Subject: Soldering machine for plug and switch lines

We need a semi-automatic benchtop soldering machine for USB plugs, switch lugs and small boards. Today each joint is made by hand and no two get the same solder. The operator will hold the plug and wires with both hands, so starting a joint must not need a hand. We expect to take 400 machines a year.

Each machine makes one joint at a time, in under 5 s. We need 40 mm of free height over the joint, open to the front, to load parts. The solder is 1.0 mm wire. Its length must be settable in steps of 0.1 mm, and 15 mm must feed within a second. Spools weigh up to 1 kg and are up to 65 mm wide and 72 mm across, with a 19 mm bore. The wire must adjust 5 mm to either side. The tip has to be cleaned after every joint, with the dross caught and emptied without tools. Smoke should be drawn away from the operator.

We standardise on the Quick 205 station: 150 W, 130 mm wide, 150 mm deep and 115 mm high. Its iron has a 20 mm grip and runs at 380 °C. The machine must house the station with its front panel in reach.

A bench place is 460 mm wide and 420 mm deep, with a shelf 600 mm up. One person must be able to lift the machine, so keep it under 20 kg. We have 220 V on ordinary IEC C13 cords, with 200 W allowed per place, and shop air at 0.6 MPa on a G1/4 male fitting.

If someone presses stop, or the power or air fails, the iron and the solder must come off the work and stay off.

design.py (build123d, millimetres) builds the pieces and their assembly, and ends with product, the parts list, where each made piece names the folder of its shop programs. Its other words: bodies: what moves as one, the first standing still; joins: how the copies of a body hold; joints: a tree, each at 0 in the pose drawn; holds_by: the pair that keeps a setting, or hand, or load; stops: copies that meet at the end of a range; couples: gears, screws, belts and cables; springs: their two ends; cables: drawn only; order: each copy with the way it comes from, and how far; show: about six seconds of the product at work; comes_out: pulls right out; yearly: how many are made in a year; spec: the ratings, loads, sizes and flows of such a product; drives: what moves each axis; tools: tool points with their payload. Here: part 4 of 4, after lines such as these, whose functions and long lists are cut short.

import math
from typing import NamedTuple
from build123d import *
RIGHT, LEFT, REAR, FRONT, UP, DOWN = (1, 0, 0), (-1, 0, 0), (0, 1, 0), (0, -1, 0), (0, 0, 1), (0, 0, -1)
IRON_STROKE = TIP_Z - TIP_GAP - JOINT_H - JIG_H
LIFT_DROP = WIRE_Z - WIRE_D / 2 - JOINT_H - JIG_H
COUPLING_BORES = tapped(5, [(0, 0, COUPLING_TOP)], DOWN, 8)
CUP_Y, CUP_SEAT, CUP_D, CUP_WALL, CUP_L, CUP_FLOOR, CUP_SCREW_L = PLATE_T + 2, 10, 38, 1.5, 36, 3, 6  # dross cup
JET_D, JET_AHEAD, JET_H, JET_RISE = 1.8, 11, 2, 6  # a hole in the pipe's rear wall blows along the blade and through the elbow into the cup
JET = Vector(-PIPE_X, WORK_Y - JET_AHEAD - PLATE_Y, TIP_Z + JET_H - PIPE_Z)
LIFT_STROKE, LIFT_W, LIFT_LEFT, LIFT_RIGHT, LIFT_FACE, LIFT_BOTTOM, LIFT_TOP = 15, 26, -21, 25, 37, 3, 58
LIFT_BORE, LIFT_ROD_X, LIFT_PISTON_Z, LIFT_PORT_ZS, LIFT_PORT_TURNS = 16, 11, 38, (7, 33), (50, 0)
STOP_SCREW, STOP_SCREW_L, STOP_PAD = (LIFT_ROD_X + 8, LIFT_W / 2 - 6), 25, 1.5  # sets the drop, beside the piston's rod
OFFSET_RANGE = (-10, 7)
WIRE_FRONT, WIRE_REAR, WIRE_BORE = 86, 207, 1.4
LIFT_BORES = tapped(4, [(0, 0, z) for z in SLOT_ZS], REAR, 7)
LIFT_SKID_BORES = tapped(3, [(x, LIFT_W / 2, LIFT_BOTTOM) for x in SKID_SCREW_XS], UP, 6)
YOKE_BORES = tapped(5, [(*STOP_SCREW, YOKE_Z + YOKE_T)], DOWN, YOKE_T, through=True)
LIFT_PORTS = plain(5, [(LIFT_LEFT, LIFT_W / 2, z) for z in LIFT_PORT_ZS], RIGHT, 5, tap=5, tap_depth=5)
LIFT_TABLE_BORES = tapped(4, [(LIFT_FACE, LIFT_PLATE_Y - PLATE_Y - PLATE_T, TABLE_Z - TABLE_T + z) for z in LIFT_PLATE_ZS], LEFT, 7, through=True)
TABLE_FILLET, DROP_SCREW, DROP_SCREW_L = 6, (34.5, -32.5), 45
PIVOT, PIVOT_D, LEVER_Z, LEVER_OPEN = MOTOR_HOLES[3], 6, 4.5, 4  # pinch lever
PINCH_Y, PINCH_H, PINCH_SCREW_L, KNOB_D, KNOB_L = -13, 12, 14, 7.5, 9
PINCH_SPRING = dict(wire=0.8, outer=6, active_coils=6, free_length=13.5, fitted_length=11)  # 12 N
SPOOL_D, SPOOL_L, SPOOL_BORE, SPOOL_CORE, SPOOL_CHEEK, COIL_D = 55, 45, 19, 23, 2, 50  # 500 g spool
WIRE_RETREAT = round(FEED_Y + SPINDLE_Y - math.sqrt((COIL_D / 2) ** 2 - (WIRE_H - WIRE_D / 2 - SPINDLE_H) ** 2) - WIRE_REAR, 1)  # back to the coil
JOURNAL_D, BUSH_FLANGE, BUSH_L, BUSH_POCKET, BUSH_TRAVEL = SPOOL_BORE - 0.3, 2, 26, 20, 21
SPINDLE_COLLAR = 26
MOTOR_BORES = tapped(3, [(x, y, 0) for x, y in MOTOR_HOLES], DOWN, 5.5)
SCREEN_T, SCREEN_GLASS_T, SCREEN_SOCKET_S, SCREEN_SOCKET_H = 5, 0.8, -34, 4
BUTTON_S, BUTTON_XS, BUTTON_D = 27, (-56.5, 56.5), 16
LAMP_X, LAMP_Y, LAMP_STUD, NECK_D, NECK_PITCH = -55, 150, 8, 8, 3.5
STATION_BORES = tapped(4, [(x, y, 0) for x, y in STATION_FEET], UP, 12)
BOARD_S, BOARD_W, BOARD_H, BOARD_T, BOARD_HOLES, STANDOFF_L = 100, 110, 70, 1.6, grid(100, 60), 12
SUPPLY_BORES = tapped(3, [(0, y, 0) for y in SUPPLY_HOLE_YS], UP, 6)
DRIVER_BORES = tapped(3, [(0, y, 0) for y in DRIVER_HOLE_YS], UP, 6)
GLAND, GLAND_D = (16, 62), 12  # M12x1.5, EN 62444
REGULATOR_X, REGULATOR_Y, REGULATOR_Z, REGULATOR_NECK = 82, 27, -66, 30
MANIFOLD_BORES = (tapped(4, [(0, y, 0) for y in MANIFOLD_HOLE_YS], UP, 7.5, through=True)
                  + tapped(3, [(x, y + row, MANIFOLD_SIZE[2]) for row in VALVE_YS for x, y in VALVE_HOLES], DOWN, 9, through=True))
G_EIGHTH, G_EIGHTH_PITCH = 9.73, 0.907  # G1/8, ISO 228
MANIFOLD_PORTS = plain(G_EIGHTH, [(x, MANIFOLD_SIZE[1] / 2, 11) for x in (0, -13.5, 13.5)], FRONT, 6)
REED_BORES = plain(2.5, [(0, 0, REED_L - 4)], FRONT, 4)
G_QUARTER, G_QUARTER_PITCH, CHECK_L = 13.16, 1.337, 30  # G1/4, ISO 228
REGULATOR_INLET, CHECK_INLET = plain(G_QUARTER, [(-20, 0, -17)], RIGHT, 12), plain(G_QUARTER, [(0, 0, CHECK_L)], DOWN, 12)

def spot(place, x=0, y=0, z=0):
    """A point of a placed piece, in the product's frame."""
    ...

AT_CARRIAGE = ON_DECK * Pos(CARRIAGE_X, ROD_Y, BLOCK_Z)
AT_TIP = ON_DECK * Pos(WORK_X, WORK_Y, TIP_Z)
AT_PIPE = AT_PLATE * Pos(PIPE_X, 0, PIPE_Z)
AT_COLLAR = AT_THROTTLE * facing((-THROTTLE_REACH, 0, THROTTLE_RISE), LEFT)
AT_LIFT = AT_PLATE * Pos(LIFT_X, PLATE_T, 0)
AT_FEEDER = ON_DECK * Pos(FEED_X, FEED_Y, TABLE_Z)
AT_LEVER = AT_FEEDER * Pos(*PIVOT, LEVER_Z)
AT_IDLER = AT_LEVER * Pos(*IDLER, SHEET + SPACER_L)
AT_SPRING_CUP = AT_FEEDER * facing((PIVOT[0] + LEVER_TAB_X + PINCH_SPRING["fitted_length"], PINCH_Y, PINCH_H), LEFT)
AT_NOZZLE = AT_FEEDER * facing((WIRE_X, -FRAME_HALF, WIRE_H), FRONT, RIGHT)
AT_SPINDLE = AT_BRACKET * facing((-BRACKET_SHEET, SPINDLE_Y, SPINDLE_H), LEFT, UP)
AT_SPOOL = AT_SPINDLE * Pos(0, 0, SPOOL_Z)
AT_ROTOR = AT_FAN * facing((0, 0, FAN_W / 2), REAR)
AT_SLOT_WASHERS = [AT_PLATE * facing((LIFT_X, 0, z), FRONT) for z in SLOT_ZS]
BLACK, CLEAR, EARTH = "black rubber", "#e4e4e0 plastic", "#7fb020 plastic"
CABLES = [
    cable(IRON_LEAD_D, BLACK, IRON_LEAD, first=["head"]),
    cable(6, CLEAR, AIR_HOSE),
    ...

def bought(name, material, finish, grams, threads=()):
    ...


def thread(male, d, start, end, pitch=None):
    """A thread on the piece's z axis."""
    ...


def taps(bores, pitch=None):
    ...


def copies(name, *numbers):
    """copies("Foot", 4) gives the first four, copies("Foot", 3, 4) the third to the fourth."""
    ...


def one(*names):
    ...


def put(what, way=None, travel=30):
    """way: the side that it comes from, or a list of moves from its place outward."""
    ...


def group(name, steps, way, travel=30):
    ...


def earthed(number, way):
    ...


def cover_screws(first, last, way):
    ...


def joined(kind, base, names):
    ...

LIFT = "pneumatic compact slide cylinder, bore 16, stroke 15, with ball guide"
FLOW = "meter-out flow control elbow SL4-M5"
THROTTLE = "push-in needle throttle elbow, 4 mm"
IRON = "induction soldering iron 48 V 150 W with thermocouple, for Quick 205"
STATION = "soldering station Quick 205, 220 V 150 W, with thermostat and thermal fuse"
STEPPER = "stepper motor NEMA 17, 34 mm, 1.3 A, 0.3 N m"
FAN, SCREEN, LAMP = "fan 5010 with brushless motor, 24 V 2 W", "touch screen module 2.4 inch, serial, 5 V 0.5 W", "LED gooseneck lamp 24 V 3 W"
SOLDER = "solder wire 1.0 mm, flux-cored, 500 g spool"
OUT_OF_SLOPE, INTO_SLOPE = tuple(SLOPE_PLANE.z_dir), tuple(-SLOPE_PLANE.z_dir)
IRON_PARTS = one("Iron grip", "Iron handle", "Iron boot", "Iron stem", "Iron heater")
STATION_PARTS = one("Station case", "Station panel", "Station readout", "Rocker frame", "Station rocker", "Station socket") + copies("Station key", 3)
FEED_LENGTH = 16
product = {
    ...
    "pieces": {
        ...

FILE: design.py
        "Bumper": bought("urethane bumper washer 19 x 10.5 x 4", "TPU", "#d8d4cc plastic", 1),
        "Reed switch": bought("cylinder reed switch CS1-J, 24 V", "PA6", "black plastic", 1, taps(REED_BORES, 0.45)),
        "Floating joint": bought("floating joint M5", "steel", "blackened steel", 25, taps(COUPLING_BORES) + thread(True, 5, -7, 6)),
        "Flow needle": bought(FLOW, "brass", "chrome", 6, thread(True, 5, 0, -3.5)),
        "Flow elbow": bought(FLOW, "PBT", "black plastic", 2),
        "Blow throttle": bought(THROTTLE, "PBT", "black plastic", 10),
        "Throttle needle": bought(THROTTLE, "brass", "chrome", 4),
        "Release collar": bought(THROTTLE, "acetal (POM)", "#3a44b0 plastic", 1),
        "Lift body": bought(LIFT, "aluminium", "aluminium", 170, taps(LIFT_BORES + LIFT_SKID_BORES + LIFT_PORTS)),
        "Lift slide": bought(LIFT, "aluminium", "aluminium", 65, taps(LIFT_TABLE_BORES + YOKE_BORES)),
        "Stop screw": bought("stopper bolt M5 x 25 with urethane pad", "steel", "zinc steel", 3, thread(True, 5, 0, -STOP_SCREW_L)),
        "Manifold": bought("valve manifold, three stations, G1/8", "aluminium", "aluminium", 120, taps(MANIFOLD_BORES) + taps(MANIFOLD_PORTS, G_EIGHTH_PITCH)),
        "Slide valve": bought("5/2 solenoid valve 18 mm, spring return, 24 V 2.5 W, with 4 mm push-in outlets", "aluminium", "aluminium", 120),
        "Blow valve": bought("5/2 solenoid valve 18 mm, spring return, 24 V 2.5 W, its normally open outlet blanked", "aluminium", "aluminium", 110),
        "Supply elbow": bought("push-in elbow, G1/8 to 6 mm", "brass", "chrome", 15, thread(True, G_EIGHTH, 0, -5, G_EIGHTH_PITCH)),
        "Check valve": bought("non-return valve G1/4, female to male", "brass", "nickel", 40, taps(CHECK_INLET, G_QUARTER_PITCH) + thread(True, G_QUARTER, 0, -9, G_QUARTER_PITCH)),
        "Silencer": bought("sintered silencer G1/8", "brass", "brass", 6, thread(True, G_EIGHTH, 0, -5, G_EIGHTH_PITCH)),
        "Regulator": bought("air filter-regulator AFR2000, G1/4, relieving, with gauge", "aluminium", "dark grey paint", 230, taps(REGULATOR_INLET, G_QUARTER_PITCH) + thread(True, REGULATOR_NECK, 0, 11, 1.5)),
        "Regulator nut": bought("panel nut M30x1.5", "acetal (POM)", "black plastic", 3, thread(False, REGULATOR_NECK, 0, 6, 1.5)),
        "Iron grip": bought(IRON, "PA6", "#1c1c26 plastic", 22),
        "Iron handle": bought(IRON, "PA6", "#24484a plastic", 14),
        "Iron boot": bought(IRON, "PVC", "black plastic", 4),
        "Iron heater": bought(IRON, "stainless steel", "steel", 4),
        "Iron stem": bought(IRON, "stainless steel", "chrome", 12, thread(True, 10, 63, 71.5, 0.75)),
        "Tip": bought("grooved blade tip for Quick 205: copper, iron-plated 200 um, chromed, its face tinned", "copper", "chrome", 13),
        "Iron barrel": bought("tip sleeve with nut, for Quick 205", "stainless steel", "blackened steel", 16, thread(False, 10, 62, 70, 0.75)),
        "Iron plug": bought("round plug GX16, 5 pins, keyed", "zinc", "chrome", 15, thread(False, 16, 2, 8, 1)),
        "Cord plug": bought("angled connector IEC C13, 250 V 10 A, moulded on its cord", "PVC", "black plastic", 30),
        "Station case": bought(STATION, "aluminium", "#18181a paint", 3150, taps(STATION_BORES)),
        "Station panel": bought(STATION, "ABS", "#8c8a88 plastic", 25),
        "Station readout": bought(STATION, "PC", "#2a0c0e plastic", 0.3),
        "Station key": bought(STATION, "ABS", "#1e4a50 plastic", 1),
        "Rocker frame": bought(STATION, "PA6", "black plastic", 2),
        "Station rocker": bought(STATION, "PC", "#c0202a plastic", 2),
        "Station socket": bought(STATION, "zinc", "chrome", 10, thread(True, 16, 2, 7, 1)),
        "Stepper": bought(STEPPER, "steel", "black paint", 222, taps(MOTOR_BORES)),
        "Stepper shaft": bought(STEPPER, "steel", "steel", 8),
        "Pivot washer": bought("large washer DIN 9021, 3.2 x 9", "steel", "zinc steel", 0.35),
        **{name: bought("serrated lock washer DIN 6798, 4.3 x 8", "steel", "zinc steel", 0.15) for name in ("Tooth washer", "Cover lock washer", "Spindle lock washer")},
        "Small lock washer": bought("serrated lock washer DIN 6798, 3.2 x 6", "steel", "zinc steel", 0.06),
        "Gland nut": bought("gland lock nut M12x1.5", "brass", "nickel", 2, thread(False, GLAND_D, 0, 3, 1.5)),
        "Drop screw": bought("socket cap screw M5 x 45, threaded to the head", "steel", "zinc steel", 8, thread(True, 5, 0, -DROP_SCREW_L)),
        "Thumb screw": bought("knurled thumb screw M3 x 14", "stainless steel", "stainless steel", 4, thread(True, 3, 0, -PINCH_SCREW_L)),
        "Cup screw": bought("flat knurled thumb screw DIN 653, M3 x 6", "steel", "zinc steel", 2.5, thread(True, 3, 0, -CUP_SCREW_L)),
        "Liner": bought("PTFE tube 3 x 1.6", "PTFE", "white plastic", 1),
        "Solder wire": bought("solder wire 1.0 mm, free end", "tin", "steel", 1),
        "Spool": bought(SOLDER, "PS", "#18903a plastic", 16),
        "Solder coil": bought(SOLDER, "tin", "steel", 450),
        "Fan frame": bought(FAN, "PBT", "black plastic", 12),
        "Fan rotor": bought(FAN, "PBT", "black plastic", 8),
        "Screen frame": bought(SCREEN, "ABS", "#9a9ca4 plastic", 18),
        "Screen glass": bought(SCREEN, "glass", "#2c344e plastic", 4),
        "Start button": bought("metal push button 16 mm, momentary, 24 V 3 A", "stainless steel", "chrome", 16, thread(True, BUTTON_D, 0, -13, 1)),
        "Stop button": bought("metal push button 16 mm, latching, normally closed, 24 V 3 A", "stainless steel", "chrome", 16, thread(True, BUTTON_D, 0, -13, 1)),
        "Button nut": bought("panel nut M16x1", "brass", "chrome", 3, thread(False, BUTTON_D, 0, 3, 1)),
        "Weld standoff": bought("weld standoff M3 x 12, unplated", "mild steel S235", "steel", 3, thread(False, 3, 0, STANDOFF_L)),
        "Short standoff": bought("weld standoff M3 x 5, unplated", "mild steel S235", "steel", 1, thread(False, 3, 0, SCREEN_T)),
        "Lamp": bought(LAMP, "steel", "chrome", 137),
        "Lamp foot": bought(LAMP, "steel", "chrome", 13, thread(True, LAMP_STUD, 0, -9, 1)),
        "Lamp nut": bought("panel nut M8x1", "brass", "chrome", 2, thread(False, LAMP_STUD, 0, 3, 1)),
        "Lamp lens": bought(LAMP, "glass", "#20202a plastic", 2),
        "Earth lug": bought("crimp ring terminal M4", "copper", "zinc steel", 1),
        "Power supply": bought("enclosed power supply LRS-50-24, 220 V to 24 V 2.2 A", "aluminium", "aluminium", 230, taps(SUPPLY_BORES)),
        "Stepper driver": bought("microstep driver DM320, 24 V 2.2 A", "aluminium", "black paint", 100, taps(DRIVER_BORES)),
        "Terminals": bought("four-conductor terminal blocks 2.5 mm2, L, PE and N, on 35 mm rail", "PA6", "grey plastic", 40),
        "Mains inlet": bought("IEC C14 inlet with switch and slow fuse, 250 V 2 A", "PA6", "black plastic", 30),
        "Pedal": bought("foot switch TFS-1, 24 V", "steel", "black paint", 160),
        "Cable clip": bought("self-adhesive cable tie mount 20 x 20 with tie", "PA6", "#dcdce4 plastic", 1),
        "Large grommet": bought("rubber grommet 18 x 22", "rubber", BLACK, 2),
        "Grommet": bought("rubber grommet 8 x 11", "silicone", "white rubber", 1),
        "Small grommet": bought("rubber grommet 4 x 6.5", "silicone", "white rubber", 0.5),
    },
    "bodies": {
        "frame": ["Base-1"],
        "head": one("Cylinder rod", "Bumper", "Stop sleeve", "Thin nut M8", "Rod stud", "Rod nut", "Floating joint", "Guide block", "Carriage", "Arm", "Iron holder", "Holder screw",
                    "Clamp cap", "Iron barrel", "Tip") + IRON_PARTS + copies("Thin nut M5", 2) + copies("Carriage screw", 4) + copies("Arm screw", 2) + copies("Clamp screw", 2)
        + copies("Dowel", 5, 6),
        "lift base": one("Lift body", "Lift skid") + copies("Skid screw", 2) + copies("Slot screw", 2) + copies("Washer", 3, 4) + copies("Flow needle", 3, 4) + copies("Flow elbow", 3, 4),
        "lift": one("Lift slide", "Lift plate", "Feeder table", "Drop screw", "Feeder frame", "Stepper", "Pivot bush", "Pivot washer", "Pivot screw", "Pinch spring", "Spring cup",
                    "Thumb screw", "Thin nut M3", "Clinch nut M3", "Guide nut", "Nozzle", "Liner", "Needle", "Spool bracket", "Spool spindle", "Spindle screw", "Drag spring", "Spool nut")
        + one("Stop screw", "Stop nut", "Wire guide", "Inlet guide", "Spindle lock washer") + ["Thin nut M5-3"] + copies("Dowel", 7, 8)
        + copies("Lift screw", 2) + copies("Table screw", 2) + copies("Motor screw", 3) + copies("Bracket screw", 2),
        "feed wheel": one("Stepper shaft", "Feed wheel", "Set screw"),
        "wire": one("Solder wire"),
        "lever": one("Pinch lever", "Idler spacer", "Idler inner ring", "Idler screw", "Idler nut"),
        "idler": one("Idler outer ring"),
        "spool": one("Spool", "Solder coil"),
        "spool bush": one("Spool bush"),
        "fan rotor": one("Fan rotor"),
    },
    "joins": [
        *joined("press", "Base-1", copies("Dowel", 4)),
        *joined("press", "Carriage-1", copies("Dowel", 5, 6)),
        *joined("press", "Lift plate-1", copies("Dowel", 7, 8)),
        *joined("weld", "Cabinet shell-1", one("Left side", "Right side") + copies("Weld standoff", 4) + copies("Short standoff", 4)),  # TIG stitches, ground flush; stud welds
        *joined("weld", "Valve box-1", one("Box leg", "Box end", "Regulator hanger")),  # TIG stitches; the hanger is spot welded
        *joined("press", "Left side-1", copies("Clinch nut M4", 6) + one("Earth stud")),
        *joined("press", "Right side-1", copies("Clinch nut M4", 7, 10)),
        *joined("press", "Shelf-1", copies("Clinch nut M4", 11, 14) + copies("Clinch nut M3", 2, 3)),
        *joined("press", "Box leg-1", copies("Clinch nut M4", 15, 18)),
        *joined("press", "Box end-1", copies("Clinch nut M4", 19, 20)),
        *joined("press", "Rear cover-1", copies("Clinch nut M3", 4, 5) + ["Earth stud-2"]),
        ["Clinch nut M3-1", "Feeder frame-1", "press"],
        ["Pipe sleeve-1", "Blow pipe-1", "solder"],  # silver solder
        ["Bumper-1", "Stop sleeve-1", "glue"],
        *joined("clamp", "Iron grip-1", one("Iron holder", "Clamp cap")),
        ["Blow throttle-1", "Blow pipe-1", "press"],  # a push-in collet and seal that the pipe can be freed from
        *joined("glue", "Cabinet shell-1", one("Caution label", "Cable clip")),  # self-adhesive
        ["Warning label-1", "Valve box-1", "glue"],
        ["Cable clip-2", "Box leg-1", "glue"],
    ],

    "joints": [
        # The sleeve is set to this stroke; turned along the rod it gives 5 to 50
        {"name": "iron", "type": "slide", "on": "frame", "moves": "head", "at": spot(AT_CARRIAGE), "axis": DOWN, "range": [0, IRON_STROKE]},
        {"name": "offset", "type": "slide", "on": "frame", "moves": "lift base", "at": spot(AT_SLOT_WASHERS[0]), "axis": RIGHT, "range": OFFSET_RANGE,
         "holds_by": ["Lift body-1", "Front plate-1"]},
        # The stop screw is set to this drop; turned in the yoke it lays the wire on joints from 1 high
        {"name": "lift", "type": "slide", "on": "lift base", "moves": "lift", "at": spot(AT_LIFT, LIFT_RIGHT, LIFT_W / 2, LIFT_PISTON_Z), "axis": DOWN, "range": [0, LIFT_DROP]},
        {"name": "feed", "type": "slide", "on": "lift", "moves": "wire", "at": spot(AT_NOZZLE), "axis": FRONT, "range": [-WIRE_RETREAT, WIRE_REAR - WIRE_FRONT], "comes_out": True},
        {"name": "feed wheel", "type": "hinge", "on": "lift", "moves": "feed wheel", "at": spot(AT_FEEDER), "axis": UP},
        {"name": "pinch", "type": "hinge", "on": "lift", "moves": "lever", "at": spot(AT_LEVER), "axis": UP, "range": [0, LEVER_OPEN]},
        {"name": "idler", "type": "hinge", "on": "lever", "moves": "idler", "at": spot(AT_IDLER), "axis": UP},
        {"name": "spool", "type": "hinge", "on": "lift", "moves": "spool", "at": spot(AT_SPOOL), "axis": RIGHT},
        {"name": "spool width", "type": "slide", "on": "lift", "moves": "spool bush", "at": spot(AT_SPOOL), "axis": RIGHT, "range": [0, BUSH_TRAVEL]},
        {"name": "fan", "type": "hinge", "on": "frame", "moves": "fan rotor", "at": spot(AT_ROTOR), "axis": REAR},
    ],
    "stops": [
        {"joint": "iron", "at": 0, "between": ["Cylinder rod-1", "Cylinder body-1"]},
        {"joint": "iron", "at": IRON_STROKE, "between": ["Bumper-1", "Cylinder body-1"]},
        {"joint": "offset", "at": OFFSET_RANGE[0], "between": ["Nozzle-1", "Front plate-1"]},
        {"joint": "offset", "at": OFFSET_RANGE[1], "between": ["Feeder table-1", "Column-1"]},
        {"joint": "lift", "at": 0, "between": ["Lift slide-1", "Lift body-1"]},
        {"joint": "lift", "at": LIFT_DROP, "between": ["Stop screw-1", "Lift body-1"]},
        {"joint": "spool width", "at": 0, "between": ["Spool bush-1", "Spool-1"]},
        {"joint": "spool width", "at": BUSH_TRAVEL, "between": ["Spool bush-1", "Spool spindle-1"]},
        {"joint": "pinch", "at": 0, "between": ["Idler outer ring-1", "Solder wire-1"]},
        {"joint": "pinch", "at": LEVER_OPEN, "between": ["Pinch lever-1", "Spring cup-1"]},
    ],
    "couples": [
        {"follows": "feed wheel", "drive": "feed", "between": ["Feed wheel-1", "Solder wire-1"], "friction": True},  # the wheel drives the wire
        {"follows": "idler", "drive": "feed", "between": ["Idler outer ring-1", "Solder wire-1"], "friction": True},
    ],
    "springs": [
        {"copy": "Pinch spring-1", "from": ["lift", spot(AT_SPRING_CUP)], "to": ["lever", spot(AT_SPRING_CUP, z=PINCH_SPRING["fitted_length"])]},
        {"copy": "Drag spring-1", "from": ["lift", spot(AT_SPINDLE, z=SPINDLE_COLLAR)], "to": ["spool bush", spot(AT_SPOOL, z=BUSH_POCKET - BUSH_FLANGE)]},
    ],
    "drives": [  # the cylinders are rated at 0.4 MPa and peak at 0.6
        {"joint": "iron", "by": ["Cylinder body-1", "Cylinder rod-1"], "rated": 165, "peak": 247, "speed": 150},
        {"joint": "lift", "by": ["Lift body-1", "Lift slide-1"], "rated": 80, "peak": 120, "speed": 80},
        {"joint": "feed", "by": ["Stepper-1", "Stepper shaft-1"], "rated": 12, "peak": 20, "speed": 27},  # what the pinch passes on; the motor gives 50 N
        {"joint": "fan", "by": ["Fan frame-1", "Fan rotor-1"], "rated": 0.002, "peak": 0.003, "speed": 30000},
    ],
    "tools": [{"on": "Tip-1", "at": spot(AT_TIP), "payload_kg": 1}, {"on": "Spool spindle-1", "at": spot(AT_SPOOL, z=SPOOL_L / 2), "payload_kg": 1}],
    "cables": CABLES,
    "order": [  # both housings are coated between welding and fitting out; the lamp's nut and the screws on the two slides take medium thread lock
        put(one("Base")), put(copies("Foot", 4), DOWN), put(copies("Foot screw", 4), DOWN), put(copies("Dowel", 4), UP),
        *group("iron slide", [
            put(one("Column")), put(one("Rail"), LEFT), put(copies("Rail screw", 5), LEFT), put(one("Guide block"), UP, 110),
            *group("carriage", [put(one("Carriage")), put(copies("Dowel", 5, 6), LEFT)], LEFT), put(copies("Carriage screw", 4), LEFT),
            put(one("Arm"), LEFT), put(copies("Arm screw", 2), LEFT, 40),
            *group("coupling", [put(one("Floating joint")), put(["Thin nut M5-1"], DOWN), put(one("Rod stud"), UP), put(["Thin nut M5-2"], UP, 50), put(one("Rod nut"), UP)], UP),
            # The cylinder's screws are tightened last, with the head up and after a full stroke by hand, so that the cylinder settles in line with the rail
            put(one("Cylinder plate"), UP), put(copies("Plate screw", 2), UP),
            put(one("Cylinder body", "Cylinder rod"), UP), put(copies("Cylinder screw", 4), UP, 200),
            put(one("Bumper"), UP, 90), put(one("Stop sleeve"), UP, 90), put(one("Thin nut M8"), UP),
            put(one("Flow needle", "Flow elbow"), LEFT), put(["Flow needle-2", "Flow elbow-2"], LEFT), put(one("Reed switch"), UP), put(one("Reed screw"), REAR),
        ], UP, 30),
        put(copies("Column screw", 2), DOWN),
        *group("fan", [put(one("Fan block")), put(one("Fan frame", "Fan rotor"), FRONT), put(copies("Fan screw", 2), FRONT)], FRONT, 60),
        put(copies("Fan block screw", 2), UP),
        *group("solder head", [
            put(one("Lift body", "Lift slide")), put(["Flow needle-3", "Flow elbow-3"], LEFT), put(["Flow needle-4", "Flow elbow-4"], LEFT),
            put(one("Lift skid"), DOWN), put(copies("Skid screw", 2), DOWN), put(one("Stop screw"), UP), put(one("Stop nut"), UP),
            *group("lift plate", [put(one("Lift plate")), put(copies("Dowel", 7, 8), UP)], RIGHT),
            put(copies("Lift screw", 2), RIGHT), put(one("Feeder table"), UP), put(copies("Table screw", 2), UP),
            *group("drop stop", [put(one("Drop screw")), put(["Thin nut M5-3"], DOWN, 60)], UP, 60),
            *group("feeder frame", [put(one("Feeder frame")), put(one("Clinch nut M3"), LEFT, 10),
                                    put(one("Inlet guide"), REAR), put(one("Guide nut"), [(0, -20, 0), (0, 0, 30)]), put(one("Wire guide"), [(0, 9, 0), (0, 0, 30)])], UP, 30),
            *group("motor", [put(one("Stepper", "Stepper shaft")), put(one("Feed wheel"), UP), put(one("Set screw"), LEFT)], DOWN, 60),
            put(copies("Motor screw", 3), UP), put(one("Pivot bush"), UP),
            *group("pinch lever", [put(one("Pinch lever")), put(one("Idler spacer"), UP), put(one("Idler inner ring", "Idler outer ring"), UP), put(one("Idler screw"), UP),
                                   put(one("Idler nut"), DOWN), put(one("Pinch spring"), RIGHT), put(one("Spring cup"), RIGHT)], UP, 30),
            put(one("Pivot washer"), UP), put(one("Pivot screw"), UP), *group("pinch screw", [put(one("Thumb screw")), put(one("Thin nut M3"), LEFT)], RIGHT),
            put(one("Nozzle"), FRONT), put(one("Liner"), FRONT, 70), put(one("Needle"), FRONT),
            put(one("Solder wire"), REAR, 130),
            *group("spool holder", [put(one("Spool bracket")), put(one("Spool spindle"), LEFT), put(one("Spindle lock washer"), RIGHT), put(one("Spindle screw"), RIGHT)], RIGHT, 30),
            put(copies("Bracket screw", 2), UP),
            *group("front plate", [
                put(one("Front plate")), put(one("Dross elbow"), FRONT, 50), put(one("Elbow screw"), UP), put(one("Dross cup"), REAR), put(one("Cup screw"), UP),
                *group("blow pipe", [put(one("Blow pipe")), put(one("Pipe sleeve"), REAR)], FRONT, 80), put(one("Pipe screw"), UP),
                put(one("Blow throttle", "Throttle needle") + copies("Release collar", 2), REAR, 50),
            ], FRONT, 80),
            put(copies("Washer", 3, 4), FRONT), put(copies("Slot screw", 2), FRONT),
        ], UP, 8),
        put(copies("Plate screw", 3, 4), DOWN),
        put(one("Drag spring"), LEFT, 110), put(one("Spool bush"), LEFT, 100),
        *group("cabinet", [
            put(one("Cabinet shell")), put(copies("Weld standoff", 4) + copies("Short standoff", 4), INTO_SLOPE),
            *group("left side", [put(one("Left side")), put(copies("Clinch nut M4", 2), UP, 10), put(copies("Clinch nut M4", 3, 4), FRONT, 10),
                                 put(copies("Clinch nut M4", 5, 6), RIGHT), put(one("Earth stud"), LEFT)], LEFT, 40),
            *group("right side", [put(one("Right side")), put(copies("Clinch nut M4", 7, 8), UP, 10), put(copies("Clinch nut M4", 9, 10), FRONT, 10)], RIGHT, 40),
            put(one("Screen frame", "Screen glass"), INTO_SLOPE), put(copies("Screen screw", 4), INTO_SLOPE),
            put(one("Start button", "Stop button", "Caution label"), OUT_OF_SLOPE, 40), put(copies("Button nut", 2), INTO_SLOPE),
            put(one("Controller board"), INTO_SLOPE), put(copies("Small screw", 4), INTO_SLOPE),
            put(one("Lamp foot", "Lamp", "Lamp lens"), UP), put(one("Lamp nut"), DOWN),
            *earthed(1, RIGHT), *earthed(2, RIGHT), put(one("Large grommet"), LEFT),
            *group("shelf", [
                put(one("Shelf")), put(copies("Clinch nut M4", 11, 12), RIGHT), put(copies("Clinch nut M4", 13, 14), LEFT), put(copies("Clinch nut M3", 2, 3), DOWN),
                put(one("Cord gland"), DOWN), put(["Gland nut-2"], UP),
                put(one("Power supply", "Stepper driver", "Terminals"), UP), put(copies("Small lock washer", 4), DOWN),
                put(copies("Small screw", 5, 8), DOWN), put(copies("Small screw", 9, 10), UP, 60),
            ], REAR, 200),
            *cover_screws(1, 2, LEFT), *cover_screws(3, 4, RIGHT), put(one("Cable clip"), FRONT),
        ], RIGHT, 200),
        put(copies("Housing screw", 4), DOWN),
        *group("valve box", [
            put(one("Valve box")),
            *group("leg", [put(one("Box leg")), put(copies("Clinch nut M4", 15, 16), UP, 10), put(copies("Clinch nut M4", 17, 18), DOWN, 10)], LEFT, 40),
            *group("box end", [put(one("Box end")), put(copies("Clinch nut M4", 19, 20), DOWN, 10)], RIGHT, 40),
            put(one("Regulator hanger"), REAR), put(copies("Large grommet", 2, 3), DOWN), put(one("Small grommet", "Warning label"), FRONT), put(["Cable clip-2"], RIGHT),
            put(one("Gland"), [(0, 0, 12), (20, 0, 0), (0, 0, 110)]), put(one("Gland nut"), [(0, 0, -12), (0, 60, 0)]),
            *group("valves", [put(one("Manifold")), put(copies("Slide valve", 2) + one("Blow valve"), UP), put(copies("Valve screw", 6), UP, 60),
                              put(one("Supply elbow") + copies("Silencer", 2), REAR)], [(-8, 0, 0), (0, 0, 120)]),
            *cover_screws(11, 12, DOWN), put(one("Regulator"), DOWN, 50), put(one("Regulator nut"), UP, 50), put(one("Check valve"), LEFT),
        ], LEFT, 220),
        put(copies("Housing screw", 5, 6), DOWN), *cover_screws(9, 10, [(-28, 0, 0), (0, 0, 40)]),
        put(one("Box lid"), UP), *cover_screws(13, 16, UP), put(one("Grommet"), UP),
        put(STATION_PARTS, REAR, 200), put(copies("Station screw", 4), DOWN), put(one("Cord plug"), REAR), put(one("Iron plug"), FRONT),
        *group("rear cover", [put(one("Rear cover")), put(copies("Clinch nut M3", 4, 5), FRONT), put(one("Mains inlet") + ["Earth stud-2"], REAR),
                              put(copies("Small screw", 11, 12), REAR), *earthed(3, FRONT)], REAR, 40),
        *cover_screws(5, 8, REAR),
        put(one("Iron holder"), FRONT, 60), put(one("Holder screw"), UP),
        *group("iron", [put(IRON_PARTS), put(one("Tip"), DOWN), put(one("Iron barrel"), DOWN, 80)], UP, 14),
        put(one("Clamp cap"), FRONT), put(copies("Clamp screw", 2), FRONT),
        put(one("Jig"), FRONT, 90), put(copies("Washer", 2), UP), put(copies("Jig screw", 2), UP), put(one("Pedal"), REAR),
        put(one("Spool", "Solder coil"), LEFT, 150), put(one("Spool nut"), LEFT, 110),
    ],
    "show": [
        {"move": {"feed": FEED_LENGTH, "spool": round(math.degrees(2 * FEED_LENGTH / COIL_D)), "fan": 720}, "seconds": 1},  # the wire pulls the spool round
        {"move": {"lift": LIFT_DROP, "fan": 1080}, "seconds": 0.5},
        {"move": {"iron": IRON_STROKE, "fan": 1800}, "seconds": 1},
        {"light": True, "seconds": 0.5},
        {"move": {"feed": 0, "fan": 2520}, "seconds": 1},
        {"move": {"iron": 0, "lift": 0, "fan": 3240}, "seconds": 1},
        {"move": {"fan": 3960}, "seconds": 1, "steady": True},
    ],
    "spec": {
        "grams": 17000,
        "volts": 220, "watts": 200, "hot": {"Tip-1": 380, "Iron heater-1": 400},
        "mates": [["Check valve-1", "G1/4"]],
        "flows": [{"of": "air", "bar": 4, "in": spot(AT_COLLAR, z=-12), "out": spot(AT_PIPE, *(JET + Vector(LEFT) * JET_D)), "bore": 1.5}],
        "loads": [{"on": "Jig-1", "newtons": 165, "way": DOWN}, {"on": "Tip-1", "newtons": 165, "way": UP, "at": spot(AT_TIP)}],  # the whole thrust, if the sleeve is set too deep
    },
}
